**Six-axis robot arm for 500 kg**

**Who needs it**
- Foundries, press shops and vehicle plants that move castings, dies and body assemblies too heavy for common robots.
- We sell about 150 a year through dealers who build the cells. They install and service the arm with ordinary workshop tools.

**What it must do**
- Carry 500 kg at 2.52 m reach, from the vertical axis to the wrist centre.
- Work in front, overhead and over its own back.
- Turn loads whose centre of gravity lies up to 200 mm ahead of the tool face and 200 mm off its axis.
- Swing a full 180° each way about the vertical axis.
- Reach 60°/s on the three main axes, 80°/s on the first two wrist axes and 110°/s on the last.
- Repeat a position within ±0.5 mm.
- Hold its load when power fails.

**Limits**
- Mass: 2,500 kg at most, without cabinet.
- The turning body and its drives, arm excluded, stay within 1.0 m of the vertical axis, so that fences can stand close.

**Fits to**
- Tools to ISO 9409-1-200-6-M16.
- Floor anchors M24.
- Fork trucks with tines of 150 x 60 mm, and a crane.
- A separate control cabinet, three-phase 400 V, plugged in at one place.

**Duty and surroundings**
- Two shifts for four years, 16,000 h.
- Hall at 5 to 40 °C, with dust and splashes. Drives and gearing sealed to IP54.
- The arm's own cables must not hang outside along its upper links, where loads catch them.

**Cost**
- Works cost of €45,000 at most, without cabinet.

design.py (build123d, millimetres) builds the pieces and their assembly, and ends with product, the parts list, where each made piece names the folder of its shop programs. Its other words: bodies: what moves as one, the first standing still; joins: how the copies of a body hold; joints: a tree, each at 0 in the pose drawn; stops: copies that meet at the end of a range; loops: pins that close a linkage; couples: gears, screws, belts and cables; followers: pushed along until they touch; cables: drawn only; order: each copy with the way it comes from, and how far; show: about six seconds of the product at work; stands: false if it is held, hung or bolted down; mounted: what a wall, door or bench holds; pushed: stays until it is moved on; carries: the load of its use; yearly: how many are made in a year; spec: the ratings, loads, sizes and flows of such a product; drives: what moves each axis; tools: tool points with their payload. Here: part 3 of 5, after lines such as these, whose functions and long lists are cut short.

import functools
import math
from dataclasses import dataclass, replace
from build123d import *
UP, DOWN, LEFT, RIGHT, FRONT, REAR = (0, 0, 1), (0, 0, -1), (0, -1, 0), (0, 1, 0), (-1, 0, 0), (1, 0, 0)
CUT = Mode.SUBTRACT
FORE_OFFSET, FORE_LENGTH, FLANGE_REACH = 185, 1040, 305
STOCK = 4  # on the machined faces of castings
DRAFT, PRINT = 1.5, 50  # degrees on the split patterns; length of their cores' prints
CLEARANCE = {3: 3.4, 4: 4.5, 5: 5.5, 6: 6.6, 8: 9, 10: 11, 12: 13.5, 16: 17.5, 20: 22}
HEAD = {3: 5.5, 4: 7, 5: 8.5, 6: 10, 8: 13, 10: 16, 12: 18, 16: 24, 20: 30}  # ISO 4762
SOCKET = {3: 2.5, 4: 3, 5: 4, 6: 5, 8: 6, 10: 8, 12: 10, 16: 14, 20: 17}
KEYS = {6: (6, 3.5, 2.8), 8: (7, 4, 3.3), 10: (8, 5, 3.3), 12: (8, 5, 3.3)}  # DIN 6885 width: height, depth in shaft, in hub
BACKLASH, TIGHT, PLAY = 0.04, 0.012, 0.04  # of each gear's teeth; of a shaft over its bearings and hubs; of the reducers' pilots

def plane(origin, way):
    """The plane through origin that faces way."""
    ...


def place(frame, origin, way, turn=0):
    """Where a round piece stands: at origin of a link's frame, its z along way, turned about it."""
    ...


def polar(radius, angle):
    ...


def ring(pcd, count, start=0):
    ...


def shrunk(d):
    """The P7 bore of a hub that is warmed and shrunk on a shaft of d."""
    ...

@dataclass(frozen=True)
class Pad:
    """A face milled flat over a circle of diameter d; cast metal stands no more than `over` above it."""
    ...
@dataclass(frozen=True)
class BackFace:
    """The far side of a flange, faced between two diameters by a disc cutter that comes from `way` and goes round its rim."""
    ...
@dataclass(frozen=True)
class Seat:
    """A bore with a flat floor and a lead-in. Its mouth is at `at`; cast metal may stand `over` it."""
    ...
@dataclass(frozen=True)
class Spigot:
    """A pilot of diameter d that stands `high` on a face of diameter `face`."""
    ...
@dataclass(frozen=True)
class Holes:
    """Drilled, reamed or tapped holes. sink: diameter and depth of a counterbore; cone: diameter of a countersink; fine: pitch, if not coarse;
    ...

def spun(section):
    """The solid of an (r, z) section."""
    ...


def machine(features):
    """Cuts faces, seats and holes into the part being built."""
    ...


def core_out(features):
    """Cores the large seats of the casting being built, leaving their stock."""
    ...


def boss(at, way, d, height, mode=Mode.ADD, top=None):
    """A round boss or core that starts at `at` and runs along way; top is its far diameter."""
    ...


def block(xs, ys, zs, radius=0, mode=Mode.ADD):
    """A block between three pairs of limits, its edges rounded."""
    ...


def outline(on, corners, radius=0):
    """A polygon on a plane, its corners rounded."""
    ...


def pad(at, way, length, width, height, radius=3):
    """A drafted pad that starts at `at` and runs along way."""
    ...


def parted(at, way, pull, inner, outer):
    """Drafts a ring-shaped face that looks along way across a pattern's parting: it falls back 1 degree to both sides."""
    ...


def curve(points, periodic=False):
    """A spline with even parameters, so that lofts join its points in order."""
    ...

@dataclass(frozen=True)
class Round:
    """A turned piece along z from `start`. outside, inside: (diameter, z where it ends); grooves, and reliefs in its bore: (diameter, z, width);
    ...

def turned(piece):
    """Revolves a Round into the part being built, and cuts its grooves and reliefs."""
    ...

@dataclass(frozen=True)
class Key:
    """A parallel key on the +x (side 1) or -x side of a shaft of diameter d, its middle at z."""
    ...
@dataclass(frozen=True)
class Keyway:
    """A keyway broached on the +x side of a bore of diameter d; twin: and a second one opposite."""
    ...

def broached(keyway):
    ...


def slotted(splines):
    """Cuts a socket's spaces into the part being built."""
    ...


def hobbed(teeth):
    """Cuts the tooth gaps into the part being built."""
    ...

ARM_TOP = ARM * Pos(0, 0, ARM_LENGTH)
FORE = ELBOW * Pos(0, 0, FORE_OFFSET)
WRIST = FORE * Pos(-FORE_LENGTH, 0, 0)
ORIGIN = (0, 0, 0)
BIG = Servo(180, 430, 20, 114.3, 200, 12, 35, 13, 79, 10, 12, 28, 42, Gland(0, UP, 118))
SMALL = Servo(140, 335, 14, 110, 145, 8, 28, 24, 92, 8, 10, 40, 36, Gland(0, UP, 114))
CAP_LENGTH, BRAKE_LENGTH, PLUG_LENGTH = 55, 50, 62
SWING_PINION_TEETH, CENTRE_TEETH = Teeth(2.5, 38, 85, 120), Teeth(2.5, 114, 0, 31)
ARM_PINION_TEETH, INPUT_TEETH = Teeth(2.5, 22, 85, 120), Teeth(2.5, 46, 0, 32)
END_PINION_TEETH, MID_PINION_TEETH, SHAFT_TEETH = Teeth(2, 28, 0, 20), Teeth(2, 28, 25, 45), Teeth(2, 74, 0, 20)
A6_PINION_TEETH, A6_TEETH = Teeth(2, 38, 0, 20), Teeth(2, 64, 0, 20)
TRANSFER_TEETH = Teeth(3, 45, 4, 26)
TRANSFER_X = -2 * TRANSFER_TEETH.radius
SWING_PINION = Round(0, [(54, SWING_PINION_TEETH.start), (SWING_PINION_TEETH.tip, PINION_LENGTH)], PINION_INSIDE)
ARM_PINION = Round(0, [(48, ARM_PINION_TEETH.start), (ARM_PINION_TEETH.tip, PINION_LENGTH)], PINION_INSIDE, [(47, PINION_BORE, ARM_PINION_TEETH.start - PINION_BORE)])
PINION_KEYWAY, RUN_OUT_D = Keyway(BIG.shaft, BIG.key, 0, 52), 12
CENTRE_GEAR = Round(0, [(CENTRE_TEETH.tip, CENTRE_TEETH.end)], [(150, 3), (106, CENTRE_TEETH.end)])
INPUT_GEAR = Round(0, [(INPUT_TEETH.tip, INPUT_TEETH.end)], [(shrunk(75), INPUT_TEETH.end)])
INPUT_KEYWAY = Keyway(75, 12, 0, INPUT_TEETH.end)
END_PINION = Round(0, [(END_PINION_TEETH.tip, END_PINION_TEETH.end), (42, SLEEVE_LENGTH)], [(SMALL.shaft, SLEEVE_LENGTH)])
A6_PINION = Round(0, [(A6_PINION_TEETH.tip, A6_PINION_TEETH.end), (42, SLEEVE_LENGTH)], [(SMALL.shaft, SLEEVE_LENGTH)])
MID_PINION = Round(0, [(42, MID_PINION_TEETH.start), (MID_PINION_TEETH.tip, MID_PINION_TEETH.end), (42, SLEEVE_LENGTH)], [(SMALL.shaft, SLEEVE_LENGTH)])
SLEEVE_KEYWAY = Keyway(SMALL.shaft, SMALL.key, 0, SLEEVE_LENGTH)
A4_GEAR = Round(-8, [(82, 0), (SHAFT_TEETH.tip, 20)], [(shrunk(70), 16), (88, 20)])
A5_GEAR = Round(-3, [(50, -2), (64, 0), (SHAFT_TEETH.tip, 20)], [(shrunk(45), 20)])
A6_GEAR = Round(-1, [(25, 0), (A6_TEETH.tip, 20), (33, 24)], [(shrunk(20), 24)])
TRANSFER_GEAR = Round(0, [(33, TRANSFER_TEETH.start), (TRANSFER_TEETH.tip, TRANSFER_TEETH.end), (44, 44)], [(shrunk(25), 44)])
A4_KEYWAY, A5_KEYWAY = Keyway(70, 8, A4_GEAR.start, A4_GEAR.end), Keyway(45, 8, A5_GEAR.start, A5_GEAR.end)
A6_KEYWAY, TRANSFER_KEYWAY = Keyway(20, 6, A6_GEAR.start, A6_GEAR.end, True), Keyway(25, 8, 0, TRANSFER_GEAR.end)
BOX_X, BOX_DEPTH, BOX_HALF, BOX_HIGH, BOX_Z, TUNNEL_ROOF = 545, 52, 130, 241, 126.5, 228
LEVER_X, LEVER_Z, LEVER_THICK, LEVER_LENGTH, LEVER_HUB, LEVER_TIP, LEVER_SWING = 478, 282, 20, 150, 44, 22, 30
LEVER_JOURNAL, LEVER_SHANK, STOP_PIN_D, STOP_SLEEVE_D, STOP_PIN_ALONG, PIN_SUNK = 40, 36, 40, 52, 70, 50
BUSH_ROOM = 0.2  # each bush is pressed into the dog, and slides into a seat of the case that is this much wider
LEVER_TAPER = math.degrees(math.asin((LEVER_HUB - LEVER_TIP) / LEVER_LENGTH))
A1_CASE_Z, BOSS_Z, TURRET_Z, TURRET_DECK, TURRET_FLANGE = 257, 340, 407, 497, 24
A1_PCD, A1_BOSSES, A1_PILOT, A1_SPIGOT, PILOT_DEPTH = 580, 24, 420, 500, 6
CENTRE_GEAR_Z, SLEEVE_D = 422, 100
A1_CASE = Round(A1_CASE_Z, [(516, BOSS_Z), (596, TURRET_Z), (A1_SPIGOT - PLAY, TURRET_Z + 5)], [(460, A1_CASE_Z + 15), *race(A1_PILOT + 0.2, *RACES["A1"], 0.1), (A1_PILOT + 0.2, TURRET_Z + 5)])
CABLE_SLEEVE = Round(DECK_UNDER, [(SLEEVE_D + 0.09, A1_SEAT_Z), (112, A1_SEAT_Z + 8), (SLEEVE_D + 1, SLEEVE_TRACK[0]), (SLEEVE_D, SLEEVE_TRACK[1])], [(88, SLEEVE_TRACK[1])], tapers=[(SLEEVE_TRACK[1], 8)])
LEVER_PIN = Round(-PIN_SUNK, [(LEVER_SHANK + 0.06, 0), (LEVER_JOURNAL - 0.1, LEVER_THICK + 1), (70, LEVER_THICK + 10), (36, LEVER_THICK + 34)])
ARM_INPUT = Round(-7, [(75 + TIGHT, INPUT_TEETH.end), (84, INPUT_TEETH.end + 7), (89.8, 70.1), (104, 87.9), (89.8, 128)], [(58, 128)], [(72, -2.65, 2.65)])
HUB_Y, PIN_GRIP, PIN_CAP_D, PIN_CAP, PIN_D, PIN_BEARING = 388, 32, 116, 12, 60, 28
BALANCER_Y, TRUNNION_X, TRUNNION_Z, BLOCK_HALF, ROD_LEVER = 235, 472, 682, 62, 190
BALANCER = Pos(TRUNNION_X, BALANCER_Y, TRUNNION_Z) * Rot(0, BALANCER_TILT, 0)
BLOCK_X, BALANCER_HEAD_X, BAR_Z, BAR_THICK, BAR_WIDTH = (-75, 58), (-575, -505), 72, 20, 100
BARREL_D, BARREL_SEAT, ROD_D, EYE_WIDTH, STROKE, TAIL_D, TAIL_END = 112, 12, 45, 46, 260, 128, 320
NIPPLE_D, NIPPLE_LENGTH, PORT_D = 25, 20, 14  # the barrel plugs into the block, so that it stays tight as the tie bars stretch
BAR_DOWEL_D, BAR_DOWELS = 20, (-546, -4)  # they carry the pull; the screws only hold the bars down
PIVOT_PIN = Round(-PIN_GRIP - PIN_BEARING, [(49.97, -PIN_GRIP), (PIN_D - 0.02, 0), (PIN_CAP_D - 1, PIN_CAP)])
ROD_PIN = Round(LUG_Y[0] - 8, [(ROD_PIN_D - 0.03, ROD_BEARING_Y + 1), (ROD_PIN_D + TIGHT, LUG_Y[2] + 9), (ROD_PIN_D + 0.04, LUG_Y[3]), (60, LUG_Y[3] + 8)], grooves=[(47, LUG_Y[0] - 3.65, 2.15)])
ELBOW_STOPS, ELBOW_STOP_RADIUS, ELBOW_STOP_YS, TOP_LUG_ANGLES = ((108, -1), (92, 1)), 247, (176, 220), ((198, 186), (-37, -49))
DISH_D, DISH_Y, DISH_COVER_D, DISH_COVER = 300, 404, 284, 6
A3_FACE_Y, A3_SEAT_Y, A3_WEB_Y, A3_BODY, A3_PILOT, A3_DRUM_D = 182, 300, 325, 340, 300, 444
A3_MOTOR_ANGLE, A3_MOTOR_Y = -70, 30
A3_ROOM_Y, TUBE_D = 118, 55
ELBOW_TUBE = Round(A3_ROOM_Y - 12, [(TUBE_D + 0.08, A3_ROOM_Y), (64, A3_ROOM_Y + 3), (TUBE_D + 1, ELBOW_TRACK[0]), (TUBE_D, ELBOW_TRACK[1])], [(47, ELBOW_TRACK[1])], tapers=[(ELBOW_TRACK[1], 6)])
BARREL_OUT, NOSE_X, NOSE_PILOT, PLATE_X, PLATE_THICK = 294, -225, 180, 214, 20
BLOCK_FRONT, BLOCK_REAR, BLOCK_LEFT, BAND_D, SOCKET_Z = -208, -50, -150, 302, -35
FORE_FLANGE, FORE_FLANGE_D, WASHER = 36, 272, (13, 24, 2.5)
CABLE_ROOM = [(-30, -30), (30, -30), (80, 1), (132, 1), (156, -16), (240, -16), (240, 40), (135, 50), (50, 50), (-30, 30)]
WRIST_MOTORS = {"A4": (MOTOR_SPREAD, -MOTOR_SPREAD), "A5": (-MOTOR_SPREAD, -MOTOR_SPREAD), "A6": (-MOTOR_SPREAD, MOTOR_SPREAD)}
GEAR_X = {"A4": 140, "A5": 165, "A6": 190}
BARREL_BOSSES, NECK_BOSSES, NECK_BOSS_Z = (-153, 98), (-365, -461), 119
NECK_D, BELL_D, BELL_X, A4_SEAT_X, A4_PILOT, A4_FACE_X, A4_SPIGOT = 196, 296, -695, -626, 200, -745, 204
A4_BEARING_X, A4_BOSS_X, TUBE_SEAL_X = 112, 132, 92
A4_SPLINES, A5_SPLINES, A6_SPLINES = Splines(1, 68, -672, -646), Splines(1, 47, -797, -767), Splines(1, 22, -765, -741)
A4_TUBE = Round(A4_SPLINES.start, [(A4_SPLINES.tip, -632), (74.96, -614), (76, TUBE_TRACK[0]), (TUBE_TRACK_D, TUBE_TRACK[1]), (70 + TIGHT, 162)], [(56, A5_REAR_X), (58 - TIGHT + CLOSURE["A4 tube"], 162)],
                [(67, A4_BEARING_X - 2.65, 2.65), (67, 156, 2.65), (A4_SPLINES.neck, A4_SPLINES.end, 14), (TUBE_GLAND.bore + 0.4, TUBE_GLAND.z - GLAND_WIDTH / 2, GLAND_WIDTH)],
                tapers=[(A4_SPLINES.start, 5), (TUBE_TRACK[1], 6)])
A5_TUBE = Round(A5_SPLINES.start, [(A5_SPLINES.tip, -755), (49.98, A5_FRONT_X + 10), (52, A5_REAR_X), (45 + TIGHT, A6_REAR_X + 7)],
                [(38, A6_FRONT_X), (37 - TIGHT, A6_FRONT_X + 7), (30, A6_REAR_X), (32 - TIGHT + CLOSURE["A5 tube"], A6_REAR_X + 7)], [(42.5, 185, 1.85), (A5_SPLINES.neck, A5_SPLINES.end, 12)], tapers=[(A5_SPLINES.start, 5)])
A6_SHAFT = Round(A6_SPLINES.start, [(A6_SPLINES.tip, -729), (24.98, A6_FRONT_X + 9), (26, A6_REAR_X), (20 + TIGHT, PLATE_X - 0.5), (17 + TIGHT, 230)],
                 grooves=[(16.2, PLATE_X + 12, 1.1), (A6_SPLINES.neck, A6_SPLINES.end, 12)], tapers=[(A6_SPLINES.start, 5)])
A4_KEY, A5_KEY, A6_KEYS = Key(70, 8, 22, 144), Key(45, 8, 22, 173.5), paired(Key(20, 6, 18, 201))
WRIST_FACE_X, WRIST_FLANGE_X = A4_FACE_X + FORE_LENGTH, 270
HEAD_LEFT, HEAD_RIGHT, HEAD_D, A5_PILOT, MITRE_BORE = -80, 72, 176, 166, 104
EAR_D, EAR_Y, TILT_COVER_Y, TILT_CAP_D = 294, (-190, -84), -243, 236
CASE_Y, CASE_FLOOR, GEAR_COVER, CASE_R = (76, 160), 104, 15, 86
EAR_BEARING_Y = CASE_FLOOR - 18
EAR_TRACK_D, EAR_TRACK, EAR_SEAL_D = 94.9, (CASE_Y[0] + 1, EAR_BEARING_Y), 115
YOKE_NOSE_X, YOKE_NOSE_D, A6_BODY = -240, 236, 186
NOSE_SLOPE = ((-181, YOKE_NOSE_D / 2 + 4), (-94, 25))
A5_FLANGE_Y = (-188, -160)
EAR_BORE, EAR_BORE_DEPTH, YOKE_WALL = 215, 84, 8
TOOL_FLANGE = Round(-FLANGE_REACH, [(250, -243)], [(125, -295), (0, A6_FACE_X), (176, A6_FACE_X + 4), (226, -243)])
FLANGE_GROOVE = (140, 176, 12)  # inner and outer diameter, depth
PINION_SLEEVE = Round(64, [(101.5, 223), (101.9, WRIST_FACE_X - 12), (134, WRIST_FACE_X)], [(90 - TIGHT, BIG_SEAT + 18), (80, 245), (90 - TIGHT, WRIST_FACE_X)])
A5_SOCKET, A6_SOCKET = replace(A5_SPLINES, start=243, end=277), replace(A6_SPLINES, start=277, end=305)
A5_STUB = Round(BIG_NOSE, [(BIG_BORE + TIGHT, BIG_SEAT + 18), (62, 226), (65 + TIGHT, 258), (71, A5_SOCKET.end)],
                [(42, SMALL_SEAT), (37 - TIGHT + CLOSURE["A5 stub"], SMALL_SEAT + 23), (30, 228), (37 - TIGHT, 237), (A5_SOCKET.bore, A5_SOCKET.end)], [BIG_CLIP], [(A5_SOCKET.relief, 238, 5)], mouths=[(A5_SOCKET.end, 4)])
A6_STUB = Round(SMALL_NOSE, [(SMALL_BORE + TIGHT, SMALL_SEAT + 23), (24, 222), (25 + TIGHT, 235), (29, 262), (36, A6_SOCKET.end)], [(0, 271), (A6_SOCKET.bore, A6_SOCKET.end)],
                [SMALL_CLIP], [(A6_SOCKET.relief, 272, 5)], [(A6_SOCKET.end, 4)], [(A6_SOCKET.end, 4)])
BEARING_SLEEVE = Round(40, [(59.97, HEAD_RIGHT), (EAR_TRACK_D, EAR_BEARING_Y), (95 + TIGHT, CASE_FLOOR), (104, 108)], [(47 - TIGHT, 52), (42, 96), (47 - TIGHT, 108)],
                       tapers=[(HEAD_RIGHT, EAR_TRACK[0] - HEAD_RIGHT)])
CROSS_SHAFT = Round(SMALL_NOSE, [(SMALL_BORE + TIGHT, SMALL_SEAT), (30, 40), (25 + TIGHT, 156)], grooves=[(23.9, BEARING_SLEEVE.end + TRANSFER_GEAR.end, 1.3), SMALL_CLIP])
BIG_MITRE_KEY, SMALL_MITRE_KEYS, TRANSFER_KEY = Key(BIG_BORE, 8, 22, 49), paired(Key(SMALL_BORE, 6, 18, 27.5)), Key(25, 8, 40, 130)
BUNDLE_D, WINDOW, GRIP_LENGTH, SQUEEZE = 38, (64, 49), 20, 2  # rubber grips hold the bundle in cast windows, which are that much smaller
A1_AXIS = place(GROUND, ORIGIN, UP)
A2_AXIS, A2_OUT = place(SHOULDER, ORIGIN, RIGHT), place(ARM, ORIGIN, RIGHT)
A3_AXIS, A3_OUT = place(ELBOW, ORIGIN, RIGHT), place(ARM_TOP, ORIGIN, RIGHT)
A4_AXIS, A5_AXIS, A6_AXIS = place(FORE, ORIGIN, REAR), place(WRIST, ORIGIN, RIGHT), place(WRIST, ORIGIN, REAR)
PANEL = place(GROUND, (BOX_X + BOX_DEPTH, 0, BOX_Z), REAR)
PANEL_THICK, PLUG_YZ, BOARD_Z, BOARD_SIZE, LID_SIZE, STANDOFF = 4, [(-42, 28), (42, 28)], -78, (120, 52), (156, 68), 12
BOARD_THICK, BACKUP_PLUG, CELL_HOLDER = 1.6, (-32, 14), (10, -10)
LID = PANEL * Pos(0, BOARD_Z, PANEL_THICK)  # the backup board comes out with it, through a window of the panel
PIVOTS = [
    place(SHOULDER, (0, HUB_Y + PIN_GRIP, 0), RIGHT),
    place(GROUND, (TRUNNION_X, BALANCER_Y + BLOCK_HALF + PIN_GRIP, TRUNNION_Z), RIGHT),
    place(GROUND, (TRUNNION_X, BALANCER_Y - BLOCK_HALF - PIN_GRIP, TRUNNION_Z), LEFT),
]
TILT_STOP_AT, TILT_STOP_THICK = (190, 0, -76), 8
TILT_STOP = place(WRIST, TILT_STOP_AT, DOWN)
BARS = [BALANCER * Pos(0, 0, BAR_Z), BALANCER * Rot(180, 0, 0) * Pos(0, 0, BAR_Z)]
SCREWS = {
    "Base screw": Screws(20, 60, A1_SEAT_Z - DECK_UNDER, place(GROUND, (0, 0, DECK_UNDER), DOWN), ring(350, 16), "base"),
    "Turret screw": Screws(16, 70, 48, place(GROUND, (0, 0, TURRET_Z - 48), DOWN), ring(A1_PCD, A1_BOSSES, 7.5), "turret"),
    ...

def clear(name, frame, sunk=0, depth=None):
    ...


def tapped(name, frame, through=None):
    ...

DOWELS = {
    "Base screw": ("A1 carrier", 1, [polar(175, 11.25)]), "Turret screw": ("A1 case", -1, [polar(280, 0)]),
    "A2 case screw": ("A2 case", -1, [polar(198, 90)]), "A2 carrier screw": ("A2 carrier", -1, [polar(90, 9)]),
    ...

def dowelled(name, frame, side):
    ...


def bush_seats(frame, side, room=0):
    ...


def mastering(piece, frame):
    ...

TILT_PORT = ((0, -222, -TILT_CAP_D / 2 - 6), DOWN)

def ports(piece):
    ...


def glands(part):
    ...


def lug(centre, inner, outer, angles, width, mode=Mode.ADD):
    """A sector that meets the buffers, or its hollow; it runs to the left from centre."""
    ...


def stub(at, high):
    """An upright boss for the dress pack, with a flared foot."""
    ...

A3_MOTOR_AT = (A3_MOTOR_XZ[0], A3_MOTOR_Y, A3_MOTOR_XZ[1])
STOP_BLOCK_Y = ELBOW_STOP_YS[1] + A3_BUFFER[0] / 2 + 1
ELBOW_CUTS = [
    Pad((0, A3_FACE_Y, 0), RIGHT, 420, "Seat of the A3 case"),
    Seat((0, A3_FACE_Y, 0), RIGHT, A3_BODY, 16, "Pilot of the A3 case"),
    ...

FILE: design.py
@functools.cache
def elbow_casting():
    axis, radius = (0, 0, FORE_OFFSET), BARREL_OUT / 2
    with BuildPart() as tool_room:
        block((BLOCK_FRONT + 16, -104), (BLOCK_LEFT + 16, 104), (-148, 140), 14)
        boss((BLOCK_FRONT, 0, FORE_OFFSET), REAR, 240, 200, CUT)
    with BuildPart() as part:
        with Locations(plane(axis, REAR)):
            add(spun([(0, NOSE_X - STOCK), (140, NOSE_X - STOCK), (140, -196), (BAND_D / 2, -188), (BAND_D / 2, BLOCK_REAR - 3), (radius, BLOCK_REAR + 1), (radius, PLATE_X + STOCK), (0, PLATE_X + STOCK)]))
        # The barrel flares to the three motors
        for y, z in WRIST_MOTORS.values():
            for x, centre, side in ((120, 0.6, 100), (196, 1, SMALL.side + 3), (PLATE_X + STOCK, 1, SMALL.side + 3)):
                with BuildSketch(plane((x, centre * y, FORE_OFFSET + centre * z), REAR)):
                    RectangleRounded(side, side, 10)
            loft(ruled=True)
        # The front block with its pad, the A3 drum and the gear room's wall
        cheek = outline(plane((0, 140, 0), LEFT), [(BLOCK_FRONT, -175), (-88, -175), (-88, 20), (BLOCK_REAR, FORE_OFFSET + 10), (BLOCK_FRONT, FORE_OFFSET + 10)])
        cheek = cheek.face().fillet_2d(56, cheek.vertices().group_by(Axis.Z)[0])
        cheek = Solid.extrude(cheek, (0, BLOCK_LEFT - 140, 0))
        add(cheek.fillet(10, cheek.faces().sort_by(Axis.Y)[0].edges()))
        block((BLOCK_FRONT - 8, BLOCK_FRONT + 10), (-116, 112), (-92, 8), 3)
        for z in (-110, -45, 25, 85):
            with BuildSketch(plane((-146, BLOCK_LEFT + 2, z), LEFT)):
                SlotOverall(80, 26)
            extrude(amount=6)
        with Locations(plane(ORIGIN, RIGHT)):
            add(spun([(0, 70), (150, 70), (A3_DRUM_D / 2, 140), (A3_DRUM_D / 2, A3_FACE_Y - 2), (204, A3_FACE_Y - 2), (204, A3_FACE_Y + STOCK), (0, A3_FACE_Y + STOCK)]))
        block((-130, 135), (A3_MOTOR_Y + 2, 150), (-186, 90), 12)
        with BuildSketch(plane(A3_MOTOR_AT, LEFT).offset(STOCK)):
            RectangleRounded(BIG.side - 6, BIG.side - 6, 16)
            Circle(111, mode=Mode.INTERSECT)
        extrude(amount=-12)
        boss(ports("Elbow housing")[0].at[0], LEFT, 26, 20)
        for x in BARREL_BOSSES:
            stub((x, 0, FORE_OFFSET + radius), 18)
        for x, angle in ((116, 140), (134, 232)):
            y, z = polar(1, angle)
            boss((x, (radius - 6) * y, FORE_OFFSET + (radius - 6) * z), (0, y, z), 28, 10, top=24)
        # The stop block stands on the drum and the barrel, and overhangs the arm's drum
        angles = [angle for angle, _ in ELBOW_STOPS]
        lug((0, STOP_BLOCK_Y, 0), ELBOW_STOP_RADIUS - 21, ELBOW_STOP_RADIUS + 21, angles, 130)
        lug((0, A3_FACE_Y - 4, 0), 212, ELBOW_STOP_RADIUS, (angles[0] - 0.5, angles[1] + 0.5), 60)
        # The rooms of shafts, gears and tool lines
        with Locations(plane(axis, REAR)):
            add(spun([(0, NOSE_X - 10), (84, NOSE_X - 10), (84, -190), (100, -180), (100, TUBE_SEAL_X - 22), (42, TUBE_SEAL_X - 8), (42, A4_BOSS_X + STOCK), (70, A4_BOSS_X + STOCK), (70, 120), (126, 120), (126, 180), (98, 192), (98, PLATE_X + 10), (0, PLATE_X + 10)]), mode=CUT)
        for y, z in WRIST_MOTORS.values():
            boss((121, y, FORE_OFFSET + z), REAR, 68, 110, CUT)
        boss((GEAR_X["A6"] - 6, WRIST_MOTORS["A6"][0], FORE_OFFSET + WRIST_MOTORS["A6"][1]), REAR, A6_PINION_TEETH.tip + 8, 50, CUT)
        with Locations(plane(ORIGIN, RIGHT)):
            add(spun([(0, A3_ROOM_Y + STOCK - 2), (168, A3_ROOM_Y + STOCK - 2), (180, 132), (180, 137), (A3_BODY / 2 - 9, 140), (A3_BODY / 2 - 9, 200), (0, 200)]), mode=CUT)
        block((-84, 108), (62, 136), (-150, -44), 14, CUT)
        block((-130, 100), (62, 104), (16, 86), 10, CUT)
        extrude(outline(plane((0, ELBOW_TUBE.start, 0), LEFT), CABLE_ROOM, 10), WINDOW[0], dir=LEFT, mode=CUT)
        boss(A3_MOTOR_AT, RIGHT, 76, 140, CUT)
        add(tool_room, mode=CUT)
        block((-130, -48), (52, 102), (-30, 60), 10, CUT)
        block((-170, -120), (-90, 10), (-200, -100), 15, CUT)
        core_out(ELBOW_CUTS)
    return part.part


def make_elbow_housing():
    with BuildPart() as part:
        add(elbow_casting())
        machine(ELBOW_CUTS)
    return part.part


FOREARM_CUTS = [
    Spigot((NOSE_X, 0, 0), REAR, NOSE_PILOT - PLAY, 8, 280, "Spigot and seat on the elbow"),
    BackFace((NOSE_X - FORE_FLANGE, 0, 0), REAR, 214, FORE_FLANGE_D + 4, "Seat of the washers"),
    replace(clear("Forearm screw", FORE), at=[(NOSE_X, y, z) for _, y, z in clear("Forearm screw", FORE).at], way=REAR, depth=FORE_FLANGE),
    dowelled("Forearm screw", FORE, -1),
    Pad((BELL_X, 0, 0), FRONT, BELL_D + 36, "Rim of the bell"),
    Pad((A4_SEAT_X - PILOT_DEPTH, 0, 0), FRONT, 230, "Floor of the bell"),
    Seat((A4_SEAT_X - PILOT_DEPTH, 0, 0), FRONT, A4_PILOT, PILOT_DEPTH, "Pilot of the A4 carrier"),
    tapped("A4 carrier screw", FORE),
    dowelled("A4 carrier screw", FORE, 1),
    *mastering("Forearm", FORE),
    Holes([(x, 0, NECK_BOSS_Z) for x in NECK_BOSSES], UP, 12, 16, "Dress pack bosses", "tap", through=False),
]


def forearm_core():
    """Its hollow and the mouth of its bell, with a print at each end."""
    wall, floor, front, rear = NECK_D / 2 - 14, A4_SEAT_X - PILOT_DEPTH - STOCK, BELL_X - PRINT, NOSE_X + PRINT
    with BuildPart() as part:
        with BuildSketch(Plane.XY) as section:
            Polygon((front - 20, 0), (front, 134), (floor, 134), (floor, 48), (floor + 45, 48), (floor + 45, 128), (-578, 122), (-519, wall), (-280, wall), (NOSE_X + 12, 78), (rear, 78), (rear + 12, 0), align=None)
            fillet(section.vertices().filter_by(lambda v: floor + 45.5 < v.X < -270), 20)
        revolve(axis=Axis.X)
    return part.part


@functools.cache
def forearm_casting():
    neck, bell, rim, spigot = NECK_D / 2, BELL_D / 2, FORE_FLANGE_D / 2, NOSE_PILOT / 2 + STOCK
    face, seat, lip, core = NOSE_X + STOCK, NOSE_X - FORE_FLANGE - STOCK, BELL_X - STOCK, forearm_core()
    with BuildPart() as part:
        with BuildSketch(Plane.XY) as section:
            Polygon((face + 8, 0), (face + 8, spigot), (face, spigot), (face, rim), (seat, rim), (seat, 105), (-310, neck), (-515, neck), (-590, bell), (lip, bell), (lip, 0), align=None)
            fillet(section.vertices().filter_by(lambda v: -600 < v.X < -270), 20)
        revolve(axis=Axis.X)
        add(core, mode=CUT)
        for x, way, inner, outer in ((face + 8, REAR, 0, spigot), (face, REAR, spigot, rim), (seat, FRONT, 105.5, rim), (lip, FRONT, 0, bell)):
            parted((x, 0, 0), way, RIGHT, inner, outer + 1)
        for x in NECK_BOSSES:
            stub((x, 0, neck), NECK_BOSS_Z - neck)
        block((BELL_X + 3, BELL_X + 31), (-12, 12), (bell - 6, bell + 5), 2)
    return part.part


def make_forearm():
    with BuildPart() as part:
        add(forearm_casting())
        machine(FOREARM_CUTS)
    return part.part


WRIST_CUTS = [
    Pad((WRIST_FACE_X, 0, 0), REAR, 270, "Seat on the A4 case"),
    Seat((WRIST_FACE_X, 0, 0), REAR, A4_SPIGOT, 4.5, "Pilot of the A4 case"),
    Seat((WRIST_FACE_X - 4.5, 0, 0), REAR, 135, 7.5, "Recess of the pinion sleeve"),
    Seat((WRIST_FACE_X - 12, 0, 0), REAR, 102, 62, "Bore of the pinion sleeve"),
    tapped("Sleeve screw", WRIST),
    clear("Wrist screw", WRIST, 13),
    dowelled("Wrist screw", WRIST, -1),
    Pad((0, HEAD_LEFT, 0), LEFT, HEAD_D + 6, "Left face of the head"),
    Seat((0, HEAD_LEFT, 0), LEFT, A5_PILOT, 4, "Pilot of the A5 carrier"),
    tapped("A5 carrier screw", WRIST),
    dowelled("A5 carrier screw", WRIST, 1),
    *mastering("Wrist body", WRIST),
    Pad((0, HEAD_RIGHT, 0), RIGHT, 116, "Right face of the head"),
    Seat((0, HEAD_RIGHT, 0), RIGHT, 60, 36, "Bore of the trunnion sleeve"),
    tapped("Trunnion screw", WRIST),
    Pad(TILT_STOP_AT, DOWN, 74, "Seat of the tilt stop", 10),
    tapped("Tilt stop screw", WRIST),
    *ports("Wrist body"),
]


def wrist_core():
    """The rooms of the mitre gears and their sleeves, with three prints"""
    left, right, rear = HEAD_LEFT - PRINT, HEAD_RIGHT + PRINT, WRIST_FACE_X + PRINT
    with BuildPart() as part:
        with Locations(plane(ORIGIN, RIGHT)):
            add(spun([(0, left - 8), (MITRE_BORE / 2, left), (MITRE_BORE / 2, 42), (26, 42), (26, right), (0, right + 4)]))
        with Locations(plane(ORIGIN, REAR)):
            add(spun([(0, 35), (53.5, 35), (53.5, 226), (47, 226), (47, rear), (0, rear + 8)]))
    return part.part


@functools.cache
def wrist_casting():
    face, left, right, core = WRIST_FACE_X + STOCK, HEAD_LEFT - STOCK, HEAD_RIGHT + STOCK, wrist_core()
    with BuildPart() as part:
        with BuildSketch(Plane.XY) as section:
            Polygon((face, 0), (face, 130), (WRIST_FLANGE_X, 130), (WRIST_FLANGE_X, 100), (250, 92), (195, 69), (20, 66), (20, 0), align=None)
            fillet(section.vertices().filter_by(lambda v: 100 < v.X < 260), 60)
        revolve(axis=Axis.X)
        pad((TILT_STOP_AT[0], 0, -56), DOWN, 65, 31, STOCK - 56 - TILT_STOP_AT[2])
        with Locations(plane(ORIGIN, RIGHT)):
            add(spun([(0, left), (HEAD_D / 2, left), (HEAD_D / 2, -45), (72, 0), (70, 60), (56, HEAD_RIGHT - 3), (55, right), (0, right)]))
        add(core, mode=CUT)
        for at, way, inner, outer in (((face, 0, 0), REAR, 0, 131), ((WRIST_FLANGE_X, 0, 0), FRONT, 100.5, 131), ((0, left, 0), LEFT, 0, HEAD_D / 2 + 1), ((0, right, 0), RIGHT, 0, 57)):
            parted(at, way, UP, inner, outer)
    return part.part


def make_wrist_body():
    with BuildPart() as part:
        add(wrist_casting())
        machine(WRIST_CUTS)
    return part.part


YOKE_CUTS = [
    Pad((0, EAR_Y[0], 0), LEFT, EAR_D + 8, "Face of the left ear"),
    Seat((0, EAR_Y[0], 0), LEFT, 257, 30, "Recess of the A5 case"),
    Seat((0, A5_FLANGE_Y[1], 0), LEFT, EAR_BORE, EAR_BORE_DEPTH, "Bore of the A5 case"),
    tapped("A5 case screw", WRIST),
    *[dowelled(name, WRIST, 1) for name in ("A5 case screw", "A6 case screw")],
    *mastering("Wrist yoke", WRIST),
    tapped("Tilt cover screw", WRIST),
    Pad((TRANSFER_X / 2, CASE_Y[1], 0), RIGHT, 330, "Rim of the gear case"),
    tapped("Gear cover screw", WRIST),
    Pad((0, CASE_FLOOR, 0), RIGHT, 140, "Floor at the trunnion"),
    Seat((0, CASE_FLOOR, 0), RIGHT, 130 - TIGHT, CASE_FLOOR - EAR_BEARING_Y, "Seat of the trunnion bearing"),
    Seat((0, EAR_BEARING_Y, 0), RIGHT, EAR_SEAL_D, 12, "Seat of the ear seal"),
    Seat((TRANSFER_X, CASE_FLOOR - 2, 0), RIGHT, 96, CASE_FLOOR - 2 - HEAD_RIGHT, "Recess of the transfer sleeve", 3),
    Seat((TRANSFER_X, HEAD_RIGHT, 0), RIGHT, 60, 38, "Bore of the transfer sleeve"),
    tapped("Transfer sleeve screw", WRIST),
    Pad((YOKE_NOSE_X, 0, 0), FRONT, YOKE_NOSE_D + 6, "Face of the nose"),
    Seat((YOKE_NOSE_X, 0, 0), FRONT, A6_BODY, 53, "Bore of the A6 case"),
    tapped("A6 case screw", WRIST),
    *ports("Wrist yoke"),
]

def gear_case_outline(y):
    """The oblong of the transfer gears' case and cover."""
    with BuildSketch(plane((0, y, 0), LEFT)) as sketch:
        with Locations((TRANSFER_X / 2, 0)):
            SlotCenterToCenter(-TRANSFER_X, 2 * CASE_R)
        with Locations((TRANSFER_X + 40, 16)):
            Circle(CASE_R - 4)
        fillet(sketch.vertices().filter_by(lambda v: v.Y > 60 and -60 < v.X < -20), 40)
    return sketch.sketch


@functools.cache
def yoke_casting():
    upper = [(YOKE_NOSE_X - 10, NOSE_SLOPE[0][1]), *NOSE_SLOPE]
    wedge = [(x, -z) for x, z in upper] + upper[::-1]
    with BuildPart() as nose_room:
        extrude(outline(plane((0, 33, 0), LEFT), [(-200, -100), (-180, -100), (-110, -22), (-110, 22), (-180, 100), (-200, 100)], 8), 110, dir=LEFT)
        boss((YOKE_NOSE_X, 0, 0), REAR, A6_BODY - 2 * STOCK, 160, Mode.INTERSECT)
        boss((0, A5_FLANGE_Y[1], 0), RIGHT, EAR_BORE + 2 * YOKE_WALL, EAR_BORE_DEPTH + YOKE_WALL, CUT)
    with BuildPart() as part:
        boss((YOKE_NOSE_X - STOCK, 0, 0), REAR, YOKE_NOSE_D, 160)
        extrude(outline(plane(ORIGIN, LEFT), wedge), 130, both=True, mode=Mode.INTERSECT)
        block((-218, -190), (-12, 12), (-YOKE_NOSE_D / 2 - 5, 6 - YOKE_NOSE_D / 2), 2)
        # The left ear and the web that carries it
        boss((0, EAR_Y[1], 0), LEFT, EAR_D, EAR_Y[1] - EAR_Y[0] + STOCK)
        for x, left, half in ((-30, -160, 140), (-130, -150, 120), (-208, -100, 104)):
            with BuildSketch(plane((x, (left + EAR_Y[1] - 1) / 2, 0), REAR)):
                RectangleRounded(EAR_Y[1] - 1 - left, 2 * half, 6)
        loft(ruled=True)
        extrude(outline(plane((-204, 0, 0), REAR), [(-90, -102), (-30, -102), (-30, 102), (-90, 102)], 6), 30, dir=REAR)
        # The gear case on the right
        extrude(gear_case_outline(CASE_Y[0]), CASE_Y[1] + STOCK - CASE_Y[0], dir=RIGHT)
        boss((TRANSFER_X, CASE_Y[0] + 2, 0), LEFT, 114, 18)  # it closes the transfer sleeve's recess
        # The rooms of the transfer and mitre gears
        with BuildSketch(plane((TRANSFER_X / 2, CASE_FLOOR + STOCK, 0), RIGHT)):
            with Locations((TRANSFER_X / 2, 0), (-TRANSFER_X / 2, 0)):
                Circle(73)
            Rectangle(-TRANSFER_X, 120)
        extrude(amount=80, mode=CUT)
        boss((TRANSFER_X, CASE_FLOOR - 2, 0), RIGHT, 124, 10, CUT)
        boss((0, 60, 0), RIGHT, EAR_SEAL_D - 2 * STOCK, 50, CUT)
        boss((TRANSFER_X, -33, 0), RIGHT, 66, 72, CUT)
        add(nose_room, mode=CUT)
        block((-152, -90), (-130, -102), (-84, 84), 8, CUT)
        core_out(YOKE_CUTS)
    return part.part


def make_wrist_yoke():
    with BuildPart() as part:
        add(yoke_casting())
        machine(YOKE_CUTS)
    return part.part


TILT_COVER_CUTS = [Pad((0, EAR_Y[0], 0), RIGHT, EAR_D + 8, "Seat on the ear"), clear("Tilt cover screw", WRIST, 7), *ports("Tilt cover")]


def tilt_cover_core():
    """Its hollow, with a print that the cope holds."""
    bore, face = TILT_CAP_D / 2 - 6, EAR_Y[0] + STOCK
    with BuildPart() as part:
        with Locations(plane(ORIGIN, RIGHT)):
            add(spun([(0, TILT_COVER_Y + 8), (bore - 2, TILT_COVER_Y + 8), (bore, face), (bore - 4, face + PRINT), (0, face + PRINT)]))
    return part.part


@functools.cache
def tilt_cover_casting():
    cap, rim, core = TILT_CAP_D / 2, EAR_Y[0] - 12, tilt_cover_core()
    with BuildPart() as part:
        with BuildSketch(Plane.XY) as section:
            Polygon((0, TILT_COVER_Y), (cap, TILT_COVER_Y), (cap + 2, rim), (EAR_D / 2 - 0.5, rim), (EAR_D / 2, EAR_Y[0] + STOCK), (0, EAR_Y[0] + STOCK), align=None)
            fillet(section.vertices().filter_by(lambda v: 0 < v.X < cap + 5 and v.Y < rim + 1), 6)
        revolve(axis=Axis.Y)
        add(core, mode=CUT)
        _, y, z = TILT_PORT[0]
        pad((0, rim + 2, z + 4.5), LEFT, 25, 10, rim + 14 - y)  # boss of the grease outlet
    return part.part


def make_tilt_cover():
    with BuildPart() as part:
        add(tilt_cover_casting())
        machine(TILT_COVER_CUTS)
    return part.part


def bar_seats(frame, xs, d, dowel_x, wall=None):
    """The seats of both tie bars on a block at frame, with the tapped holes that lie between xs, and a dowel's hole, blind or through a wall."""
    cuts = []
    for k, way in ((1, UP), (2, DOWN)):
        holes = tapped(f"Bar {k} screw", frame)
        cuts += [Pad((sum(xs) / 2, 0, way[2] * BAR_Z), way, d, "Seat of a tie bar"), replace(holes, at=[at for at in holes.at if xs[0] < at[0] < xs[1]]),
                 Holes([(dowel_x, 0, way[2] * BAR_Z)], way, BAR_DOWEL_D, wall or BAR_THICK, "Dowel", "ream", through=bool(wall))]
    return cuts


TRUNNION_CUTS = [
    *[cut for side, way in ((1, RIGHT), (-1, LEFT)) for cut in (
        Pad((0, side * BLOCK_HALF, 0), way, 230, "Side"),
        Seat((0, side * BLOCK_HALF, 0), way, 90 - TIGHT, PIN_BEARING, "Seat of a trunnion bearing"),
        Seat((0, side * (BLOCK_HALF - PIN_BEARING), 0), way, 76, 3, "Relief for the inner ring", 1))],
    *bar_seats(BALANCER, BLOCK_X, 230, BAR_DOWELS[1]),
    Pad((BLOCK_X[0], 0, 0), FRONT, 220, "Front"),
    Seat((BLOCK_X[0], 0, 0), FRONT, BARREL_D, BARREL_SEAT, "Seat of the barrel"),
    Seat((BLOCK_X[0] + BARREL_SEAT, 0, 0), FRONT, NIPPLE_D, NIPPLE_LENGTH + 2, "Seat of the barrel's nipple"),
    Pad((BLOCK_X[1], 0, 0), REAR, 220, "Seat of the accumulator"),
    Holes([(BLOCK_X[1], 0, 0)], REAR, 24, 30, "Port of the accumulator", "tap", through=False),
    Holes([(BLOCK_X[1], 0, 0)], REAR, PORT_D, BLOCK_X[1] - BLOCK_X[0] - BARREL_SEAT - NIPPLE_LENGTH - 2, "Oil way"),
]


def make_trunnion_block():
    with BuildPart() as part:
        block(BLOCK_X, (-BLOCK_HALF, BLOCK_HALF), (-BAR_Z, BAR_Z))
        machine(TRUNNION_CUTS)
    return part.part


HEAD_FRAME = BALANCER * Pos(BALANCER_HEAD_X[1], 0, 0)
HEAD_CUTS = [
    Pad(ORIGIN, REAR, 220, "Rear"),
    Seat(ORIGIN, REAR, BARREL_D, BARREL_SEAT, "Seat of the barrel"),
    *bar_seats(HEAD_FRAME, (BALANCER_HEAD_X[0] - BALANCER_HEAD_X[1], 0), 170, BAR_DOWELS[0] - BALANCER_HEAD_X[1], 24),
]


@functools.cache
def head_casting():
    length = STOCK + BALANCER_HEAD_X[1] - BALANCER_HEAD_X[0]
    with BuildPart() as part:
        pad((STOCK, 0, 0), FRONT, 130, 2 * (BAR_Z + STOCK), length, 5)
        fillet(part.faces().sort_by(Axis.X)[0].edges(), 2)
        boss((STOCK, 0, 0), FRONT, 96, length, CUT, 100)
    return part.part


def make_balancer_head():
    with BuildPart() as part:
        add(head_casting())
        machine(HEAD_CUTS)
    return part.part


# ================================================================ pieces cut from plate
def plate(shape, thickness, cuts):
    with BuildPart() as part:
        extrude(shape, thickness, dir=UP)
        machine(cuts)
    return part.part


TIE_BAR_CUTS = [clear("Bar 1 screw", BARS[0], BAR_THICK - 7), Holes([(x, 0, BAR_THICK) for x in BAR_DOWELS], UP, BAR_DOWEL_D, BAR_THICK, "Dowels", "ream")]


def tie_bar_outline():
    with BuildSketch() as sketch:
        with Locations(((BALANCER_HEAD_X[0] + BLOCK_X[1]) / 2, 0)):
            RectangleRounded(BLOCK_X[1] - BALANCER_HEAD_X[0], BAR_WIDTH, 6)
        with Locations(*[(x, 0) for x in (-450, -130)]):
            Circle(11, mode=CUT)  # drains
    return sketch.sketch


def make_tie_bar():
    return plate(tie_bar_outline(), BAR_THICK, TIE_BAR_CUTS)


LEVER_CUTS = [Holes([(0, 0, LEVER_THICK)], UP, LEVER_JOURNAL, LEVER_THICK, "Pivot", "ream")]


def lever_outline():
    hub, tip = Vector(polar(LEVER_HUB, 90 + LEVER_TAPER)), Vector(polar(LEVER_TIP, 90 + LEVER_TAPER)) - (LEVER_LENGTH, 0)
    with BuildSketch() as sketch:
        with BuildLine():
            rear = ThreePointArc((hub.X, -hub.Y), (LEVER_HUB, 0), hub)
            front = ThreePointArc((tip.X, -tip.Y), (-LEVER_LENGTH - LEVER_TIP, 0), tip)
            Line(rear @ 0, front @ 0)
            Line(rear @ 1, front @ 1)
        make_face()
    return sketch.sketch


def make_stop_lever():
    return plate(lever_outline(), LEVER_THICK, LEVER_CUTS)


TILT_STOP_CUTS = [clear("Tilt stop screw", TILT_STOP)]


def tilt_stop_outline():
    with BuildSketch() as sketch:
        RectangleRounded(64, 30, 4)
    return sketch.sketch


def make_tilt_stop():
    return plate(tilt_stop_outline(), TILT_STOP_THICK, TILT_STOP_CUTS)


EARTH_AT = (98, -60)
PANEL_CUTS = [
    clear("Panel screw", PANEL),
    tapped("Socket screw", PANEL, PANEL_THICK),
    tapped("Lid screw", PANEL, PANEL_THICK),
    Holes([(*EARTH_AT, PANEL_THICK)], UP, 8, PANEL_THICK, "Earth stud", "tap"),
]


def panel_outline():
    with BuildSketch() as sketch:
        RectangleRounded(2 * BOX_HALF, BOX_HIGH, 8)
        with Locations(*PLUG_YZ):
            RectangleRounded(35, 112, 3, mode=CUT)  # cut-out of a size 24B bulkhead housing
        with Locations((0, BOARD_Z)):
            RectangleRounded(BOARD_SIZE[0] + 6, BOARD_SIZE[1] + 4, 2, mode=CUT)
    return sketch.sketch


def make_connector_panel():
    return plate(panel_outline(), PANEL_THICK, PANEL_CUTS)


LID_CUTS = [clear("Lid screw", LID), Holes([(x, y, PANEL_THICK) for x, y in SCREWS["Board screw"].points], UP, 4.2, PANEL_THICK, "Standoffs")]


def lid_outline():
    with BuildSketch() as sketch:
        RectangleRounded(*LID_SIZE, 6)
    return sketch.sketch


def make_battery_lid():
    return plate(lid_outline(), PANEL_THICK, LID_CUTS)


DISH = place(ARM_TOP, (0, DISH_Y - DISH_COVER, 0), RIGHT)
DISH_CUTS = [clear("Dish screw", DISH)]


def dish_outline():
    with BuildSketch() as sketch:
        Circle(DISH_COVER_D / 2)
    return sketch.sketch


def make_dish_cover():
    return plate(dish_outline(), DISH_COVER, DISH_CUTS)


GEAR_LID = place(WRIST, (0, CASE_Y[1], 0), RIGHT)
GEAR_COVER_CUTS = [clear("Gear cover screw", GEAR_LID)]


def gear_cover_outline():
    return Plane(WRIST.inverse() * GEAR_LID).to_local_coords(gear_case_outline(CASE_Y[1]))


def make_gear_cover():
    return plate(gear_cover_outline(), GEAR_COVER, GEAR_COVER_CUTS)


MOTOR_PLATE = place(FORE, (PLATE_X, 0, 0), REAR)
A6_SEAT_DEPTH = 13  # the A6 shaft's rear bearing floats: its outer ring slides in the plate, and stands clear of the floor
MOTOR_PLATE_CUTS = [
    *[Seat((*at, PLATE_THICK), UP, SMALL.pilot, PLATE_THICK + 0.5, f"Pilot of the {axis} motor") for axis, at in WRIST_MOTORS.items()],
    *[tapped(f"{axis} motor screw", MOTOR_PLATE) for axis in WRIST_MOTORS],
    clear("Plate screw", MOTOR_PLATE, PLATE_THICK - 11),
    dowelled("Plate screw", MOTOR_PLATE, -1),
    Seat(ORIGIN, DOWN, 40, A6_SEAT_DEPTH, "Seat of the A6 shaft's bearing"),
    Seat((0, 0, A6_SEAT_DEPTH), DOWN, 30, 4.5, "Relief for inner ring and circlip", 1),
]


def motor_plate_outline():
    with BuildSketch() as sketch:
        Circle(BARREL_OUT / 2)
        with Locations(*WRIST_MOTORS.values()):
            RectangleRounded(SMALL.side + 3, SMALL.side + 3, 10)
    return sketch.sketch


def make_motor_plate():
    return plate(motor_plate_outline(), PLATE_THICK, MOTOR_PLATE_CUTS)


def make_backup_board():
    with BuildPart() as part:
        with BuildSketch():
            Rectangle(*BOARD_SIZE)
            with Locations(*SCREWS["Board screw"].points):
                Circle(1.6, mode=CUT)
            with Locations(CELL_HOLDER), Locations((23.24, -6), (-23.24, 6)):
                Circle(1.32, mode=CUT)  # pegs of a Keystone 2460 AA holder
        extrude(amount=BOARD_THICK)
    return part.part


# ================================================================ gears, shafts and other turned pieces
def gear(blank, teeth, keyway=None, cuts=()):
    with BuildPart() as part:
        turned(blank)
        hobbed(teeth)
        if keyway:
            broached(keyway)
        machine(cuts)
    return part.part


def shaft(blank, keys=(), splines=None, socket=None, cuts=()):
    seats = [key.solid() for key in keys]
    with BuildPart() as part:
        turned(blank)
        for seat in seats:
            add(seat, mode=CUT)
        if splines:
            hobbed(splines)
        if socket:
            slotted(socket)
        machine(cuts)
    return part.part


CENTRE_GEAR_CUTS = [clear("Centre gear screw", Pos(0, 0, CENTRE_GEAR_Z))]
PIVOT_PIN_CUTS = [clear("Pivot 1 screw", PIVOTS[0], PIN_CAP - 3.5), Holes([(x, y, PIN_CAP) for x, y in ring(88, 2)], UP, 8, PIN_CAP, "Jacking threads", "tap")]  # two screws in these draw the pin
PINION_SLEEVE_CUTS = [clear("Sleeve screw", A6_AXIS, 7)]
BEARING_SLEEVE_CUTS = [clear("Trunnion screw", A5_AXIS, 9)]
FLANGE_CUTS = [
    clear("Flange screw", A6_AXIS),
    Holes([(x, y, -FLANGE_REACH) for x, y in ring(200, 6, 30)], DOWN, 16, 31, "Tool screws", "tap"),
    Holes([(100, 0, -FLANGE_REACH)], DOWN, 12, 16, "Tool dowel", "ream", through=False),
    dowelled("Flange screw", A6_AXIS, -1),
    *mastering("Tool flange", A6_AXIS),
]


def run_out(pinion):
    """The cross hole at the end of a pinion's blind keyway, in which the broach runs out and drops its chips"""
    hub = pinion.outside[0][0] / 2
    return [Holes([(hub, 0, PINION_KEYWAY.end)], REAR, RUN_OUT_D, hub - PINION_KEYWAY.d / 2 + 2, "Run-out of the keyway", jig=True)]


def make_swing_pinion():
    return gear(SWING_PINION, SWING_PINION_TEETH, PINION_KEYWAY, run_out(SWING_PINION))


def make_arm_pinion():
    return gear(ARM_PINION, ARM_PINION_TEETH, PINION_KEYWAY, run_out(ARM_PINION))


def make_centre_gear():
    return gear(CENTRE_GEAR, CENTRE_TEETH, cuts=CENTRE_GEAR_CUTS)


def make_input_gear():
    return gear(INPUT_GEAR, INPUT_TEETH, INPUT_KEYWAY)


def make_end_pinion():
    return gear(END_PINION, END_PINION_TEETH, SLEEVE_KEYWAY)


def make_middle_pinion():
    return gear(MID_PINION, MID_PINION_TEETH, SLEEVE_KEYWAY)


def make_a6_pinion():
    return gear(A6_PINION, A6_PINION_TEETH, SLEEVE_KEYWAY)


def make_a4_gear():
    return gear(A4_GEAR, SHAFT_TEETH, A4_KEYWAY)


def make_a5_gear():
    return gear(A5_GEAR, SHAFT_TEETH, A5_KEYWAY)


def make_a6_gear():
    return gear(A6_GEAR, A6_TEETH, A6_KEYWAY)


def make_transfer_gear():
    return gear(TRANSFER_GEAR, TRANSFER_TEETH, TRANSFER_KEYWAY)


def make_a4_tube():
    return shaft(A4_TUBE, [A4_KEY], A4_SPLINES)


def make_a5_tube():
    return shaft(A5_TUBE, [A5_KEY], A5_SPLINES)


def make_a6_shaft():
    return shaft(A6_SHAFT, A6_KEYS, A6_SPLINES)


def make_a5_stub():
    return shaft(A5_STUB, [BIG_MITRE_KEY], socket=A5_SOCKET)


def make_a6_stub():
    return shaft(A6_STUB, SMALL_MITRE_KEYS, socket=A6_SOCKET)


def make_cross_shaft():
    return shaft(CROSS_SHAFT, [*SMALL_MITRE_KEYS, TRANSFER_KEY])


def make_pinion_sleeve():
    return shaft(PINION_SLEEVE, cuts=PINION_SLEEVE_CUTS)


def make_bearing_sleeve():
    return shaft(BEARING_SLEEVE, cuts=BEARING_SLEEVE_CUTS)


def make_pivot_pin():
    return shaft(PIVOT_PIN, cuts=PIVOT_PIN_CUTS)


def make_rod_pin():
    return shaft(ROD_PIN)


def make_lever_pin():
    return shaft(LEVER_PIN)


def make_cable_sleeve():
    return shaft(CABLE_SLEEVE)


def make_elbow_tube():
    return shaft(ELBOW_TUBE)


def make_tool_flange():
    inner, outer, depth = FLANGE_GROOVE
    with BuildPart() as part:
        turned(TOOL_FLANGE)
        with BuildSketch(Plane.XY.offset(-FLANGE_REACH)):
            Circle(outer / 2)
            Circle(inner / 2, mode=CUT)
        extrude(amount=depth, mode=CUT)
        machine(FLANGE_CUTS)
    return part.part


# ================================================================ bought parts
@functools.cache
def make_screw(d, length, standard="ISO4762"):
    tip = [(0, -length), (d / 2 - min(0.6, 0.12 * d), -length), (d / 2, min(0.6, 0.12 * d) - length)]
    sunk = standard == "ISO10642"
    head = [(d / 2, -0.62 * d), (1.12 * d, 0), (0, 0)] if sunk else [(d / 2, 0), (HEAD[d] / 2, 0), (HEAD[d] / 2, 0.9 * d), (0.44 * HEAD[d], d), (0, d)]
    blank = spun(tip + head)
    with BuildPart() as part:
        add(blank)
        with BuildSketch(Plane.XY.offset(0 if sunk else d)):
            RegularPolygon(SOCKET[d] / 2 - 0.5 * sunk, 6, major_radius=False)
        extrude(amount=-(0.44 if sunk else 0.55) * d, mode=CUT)
    return part.part


@functools.cache
def make_ring(bore, outside, width):
    """A washer, shim, bush, lip seal or standoff."""
    return spun([(bore / 2, 0), (outside / 2, 0), (outside / 2, width), (bore / 2, width)])


@functools.cache
def make_circlip(groove, outside, width):
    with BuildPart() as part:
        add(make_ring(groove, outside, width))
        block((-outside, 0), (-1.5, 1.5), (0, width), mode=CUT)
    return part.part


BEARINGS = {"22210": (50, 90, 28), "NNF5010": (50, 80, 40), "6014": (70, 110, 20), "61809": (45, 58, 7), "61810": (50, 65, 7), "6804": (20, 32, 7), "6203": (17, 40, 12),
            "6011": (55, 90, 18), "61913": (65, 90, 13), "NKIA5904": (20, 37, 23), "6805": (25, 37, 7), "6005": (25, 47, 12), "61919": (95, 130, 18)}


def guide_rib(size, race, gap=0):
    """The corners of the rib between the two rows of a spherical roller bearing, by which its rollers keep its rings together; with a gap, of its room"""
    low, high = BEARINGS[size][2] / 2 - 2 - gap, BEARINGS[size][2] / 2 + 2 + gap
    return [(race, low), (race + 2, low), (race + 2, high), (race, high)] if size == "22210" else []


@functools.cache
def make_inner_ring(size):
    bore, outside, width = BEARINGS[size]
    race = (bore + 0.32 * (outside - bore)) / 2
    return spun([(bore / 2, 0), (race, 0), *guide_rib(size, race), (race, width), (bore / 2, width)])


@functools.cache
def make_outer_ring(size):
    """The outer ring with the rolling elements and their seals, which lie back from its faces."""
    bore, outside, width = BEARINGS[size]
    race, rim, r = (bore + 0.32 * (outside - bore)) / 2 + 0.03, (bore + 0.72 * (outside - bore)) / 2, outside / 2
    return spun([(race, 0.4), (rim, 0.4), (rim, 0), (r - 0.3, 0), (r, 0.3), (r, width - 0.3), (r - 0.3, width), (rim, width), (rim, width - 0.4), (race, width - 0.4), *guide_rib(size, race, 0.05)[::-1]])


@functools.cache
def make_key(width, length):
    """Lies with its underside on the axis; key_place puts it in its seat."""
    return Key(2 * KEYS[width][1], width, length, 0).solid()


def key_place(axis, key):
    return axis * Rot(0, 0, 90 - 90 * key.side) * Pos(key.floor, 0, key.z)


def servo_profile(motor, z, inset=0):
    """The ribbed square of a servo's body, its corners cut back for the screws."""
    half, notch = motor.side / 2 - 2 - inset, motor.pcd / 2 / math.sqrt(2) - HEAD[motor.screw] / 2 - 3
    quarter = [(half, -notch + 8), (half, -22), (half - 3, -18), (half - 3, 18), (half, 22), (half, notch - 8), (half - 8, notch), (notch + 6, notch), (notch, notch + 6), (notch, half - 8)]
    turns = [(1, 0), (0, 1), (-1, 0), (0, -1)]
    return outline(Plane.XY.offset(z), [(c * x - s * y, s * x + c * y) for c, s in turns for x, y in quarter])


def plug_places(motor):
    """The mouths of a servo's power and encoder plugs."""
    return [(motor.side / 2 + motor.rise, y, motor.back + PLUG_LENGTH - motor.length) for y in (-26, 26)]


def angled_plug(motor, mouth, d):
    x, y, z = mouth
    root = z - PLUG_LENGTH + 4
    block((motor.side / 2 - 6, x + d / 2 - 2), (y - d / 2 + 1, y + d / 2 - 1), (root - d / 2, root + d / 2), 4)
    boss(mouth, DOWN, d, PLUG_LENGTH - 6)


@functools.cache
def make_servo_stator(motor):
    back = CAP_LENGTH / 3 - motor.length
    with BuildPart() as part:
        with BuildSketch():
            RectangleRounded(motor.side, motor.side, 14)
            with Locations(*ring(motor.pcd, 4, 45)):
                Circle(CLEARANCE[motor.screw] / 2, mode=CUT)
        extrude(amount=-motor.flange)
        boss(ORIGIN, UP, motor.pilot - 0.02, 4)
        extrude(servo_profile(motor, -motor.flange), -motor.flange - back, dir=DOWN)
        for mouth, d in zip(plug_places(motor), (34, 26)):
            angled_plug(motor, mouth, d)
        boss((0, 0, back), UP, motor.side / 2 + 1, -back - 30, CUT)
        boss((0, 0, back), UP, 0.66 * motor.side, CAP_LENGTH + BRAKE_LENGTH, CUT)
        boss((0, 0, -40), UP, motor.shaft + 10.1, 50, CUT)
        machine([motor.gland])
    return part.part


def rotor_key(motor):
    return Key(motor.shaft, motor.key, 40, motor.shoulder + 26)


@functools.cache
def make_servo_rotor(motor):
    brake = CAP_LENGTH * 4 / 3 - motor.length
    key = rotor_key(motor).solid()
    with BuildPart() as part:
        turned(Round(brake - 30, [(12, brake), (30, brake + BRAKE_LENGTH + 5), (motor.side / 2, -35), (motor.shaft + 10, motor.shoulder), (motor.shaft, motor.tip)], [(0, motor.tip - 28), (motor.end_screw, motor.tip)]))
        add(key)
    return part.part


@functools.cache
def make_servo_brake(motor):
    return make_ring(30.2, 0.66 * motor.side, BRAKE_LENGTH)


@functools.cache
def make_servo_encoder(motor):
    """The rear cap with the encoder on its inside."""
    cap = CAP_LENGTH / 3
    with BuildPart() as part:
        extrude(servo_profile(motor, 4, 2), cap - 4, dir=UP)
        boss(ORIGIN, UP, 0.46 * motor.side, 5)
        boss((0, 0, cap), UP, 60, CAP_LENGTH - 8)
        boss((0, 0, cap + 20), UP, 12.2, CAP_LENGTH, CUT)
    return part.part


REDUCER_CUTS = {
    "A1 case": [clear("Turret screw", A1_AXIS, TURRET_Z - 48 - BOSS_Z), tapped("Dog screw", A1_AXIS), bush_seats(A1_AXIS, 1, BUSH_ROOM)],
    "A1 carrier": [tapped("Base screw", A1_AXIS)],
    "A1 input": [tapped("Centre gear screw", A1_AXIS)],
    "A2 case": [clear("A2 case screw", A2_AXIS, 13), tapped("A2 cover screw", A2_AXIS)],
    "A2 carrier": [clear("A2 carrier screw", A2_OUT, 17)],
    "A3 case": [clear("A3 case screw", A3_AXIS)],
    "A3 carrier": [tapped("A3 carrier screw", A3_OUT)],
    "A4 case": [tapped("Wrist screw", A4_AXIS), SCREWS["A4 carrier screw"].holes(A4_AXIS, 22, 22, 9, "Access")],
    "A4 carrier": [clear("A4 carrier screw", A4_AXIS, 13)],
    "A5 case": [clear("A5 case screw", A5_AXIS, 11), SCREWS["A5 carrier screw"].holes(A5_AXIS, 30, 21, 12, "Access")],
    "A5 carrier": [clear("A5 carrier screw", A5_AXIS, 11)],
    "A6 case": [clear("A6 case screw", A6_AXIS)],
    "A6 carrier": [tapped("Flange screw", A6_AXIS, 22)],
}
REDUCER_AXES = {"A1": A1_AXIS, "A2": A2_AXIS, "A2 carrier": A2_OUT, "A3": A3_AXIS, "A3 carrier": A3_OUT, "A4": A4_AXIS, "A5": A5_AXIS, "A6": A6_AXIS}
for part_name, part_cuts in REDUCER_CUTS.items():
    part_axis = REDUCER_AXES.get(part_name, REDUCER_AXES[part_name[:2]])
    part_cuts += [dowelled(name, part_axis, side) for name, (owner, side, _) in DOWELS.items() if owner == part_name] + mastering(part_name, part_axis) + ports(part_name)


def make_reducer_part(name, blank):
    return shaft(blank, cuts=REDUCER_CUTS[name] + glands(name))


def make_a1_case():
    with BuildPart() as part:
        turned(A1_CASE)
        with BuildSketch(Plane.XY.offset(BOSS_Z)):
            with Locations(*ring(A1_PCD, A1_BOSSES, 7.5)):
                Circle(25)
        extrude(amount=TURRET_Z - BOSS_Z)
        machine(REDUCER_CUTS["A1 case"] + glands("A1 case"))
    return part.part


def make_arm_input():
    """The input shaft of the A2 and A3 reducers, with its key."""
    key = Key(75, INPUT_KEYWAY.width, 28, INPUT_TEETH.end / 2).solid()
    with BuildPart() as part:
        turned(ARM_INPUT)
        add(key)
    return part.part

@functools.cache
def make_mitre_gear(teeth, keys, face, hub):
    """A ground mitre gear; its cones' apex is the origin."""
    r, lean, bore = teeth.radius, teeth.module / math.sqrt(2), shrunk(keys[0].d)
    toe = 1 - face / (r * math.sqrt(2))
    tip, heel, nose = (r + lean, r - lean), (r - 1.6 * lean, r + 1.6 * lean), bore / 2 + 4.5
    blank = spun([(bore / 2, teeth.start), (nose, teeth.start), (nose, toe * heel[1]), (toe * heel[0], toe * heel[1]), (toe * tip[0], toe * tip[1]), tip, heel,
                  (hub / 2, heel[1]), (hub / 2, teeth.end), (bore / 2, teeth.end)])
    virtual = teeth.count * math.sqrt(2)
    flank = [polar(radius, 180 / virtual - half) for radius, half in teeth.flank(virtual)]
    sections = []
    for size in (toe - 0.04, 1.05):
        sides = [curve([Vector(r + (u - r * math.sqrt(2)) / math.sqrt(2), side * t, r - (u - r * math.sqrt(2)) / math.sqrt(2)) * size for u, t in flank]) for side in (1, -1)]
        sections.append(Wire([sides[0], Edge.make_line(sides[0] @ 1, sides[1] @ 1), sides[1], Edge.make_line(sides[1] @ 0, sides[0] @ 0)]))
    gap = Solid.make_loft(sections, True)
    with BuildPart() as part:
        add(blank)
        add([Rot(0, 0, (k + 0.5) * 360 / teeth.count) * gap for k in range(teeth.count)], mode=CUT)
        broached(Keyway(keys[0].d, keys[0].width, teeth.start, teeth.end, len(keys) > 1))
    return part.part


PISTON_X, PISTON_LENGTH, PISTON_D, SPARE, OIL_WAY, OIL_WAYS = -95, 30, 80, 5, 8, 3
NIPPLE_END = BLOCK_X[0] + BARREL_SEAT + NIPPLE_LENGTH
BARREL = Round(BALANCER_HEAD_X[1] - BARREL_SEAT, [(BARREL_D - 0.04, BLOCK_X[0] + BARREL_SEAT - 0.5), (NIPPLE_D - 0.04, NIPPLE_END)],
               [(ROD_D + 0.1, PISTON_X + SPARE - PISTON_LENGTH - STROKE), (PISTON_D, PISTON_X + SPARE), (0, BLOCK_X[0] - 6), (PORT_D, NIPPLE_END)])
GAUGE_AT = (-BARREL_D / 2, 0, -400)
GAUGE_HOLE = Holes([GAUGE_AT], FRONT, 12, 14, "Gauge", "tap", through=False)


def make_balancer_barrel():
    """Oil from the port in its end runs through three ways in the wall to the rod side; the other side breathes"""
    wall, far = (BARREL_D + PISTON_D) / 4, BARREL.inside[0][1] + OIL_WAY / 2
    with BuildPart() as part:
        turned(BARREL)
        machine([GAUGE_HOLE, *glands("Balancer barrel")])
        with PolarLocations(0, OIL_WAYS):
            for radius, z in ((0, BLOCK_X[0]), (PISTON_D / 2 - 1, far)):
                boss((-radius, 0, z), FRONT, OIL_WAY - 1, wall - radius, CUT)
            boss((-wall, 0, BLOCK_X[0] + OIL_WAY), DOWN, OIL_WAY, BLOCK_X[0] + OIL_WAY - GAUGE_AT[2], CUT)
        boss((0, 0, PISTON_X + SPARE / 2), REAR, 4, BARREL_D, CUT)
    return part.part
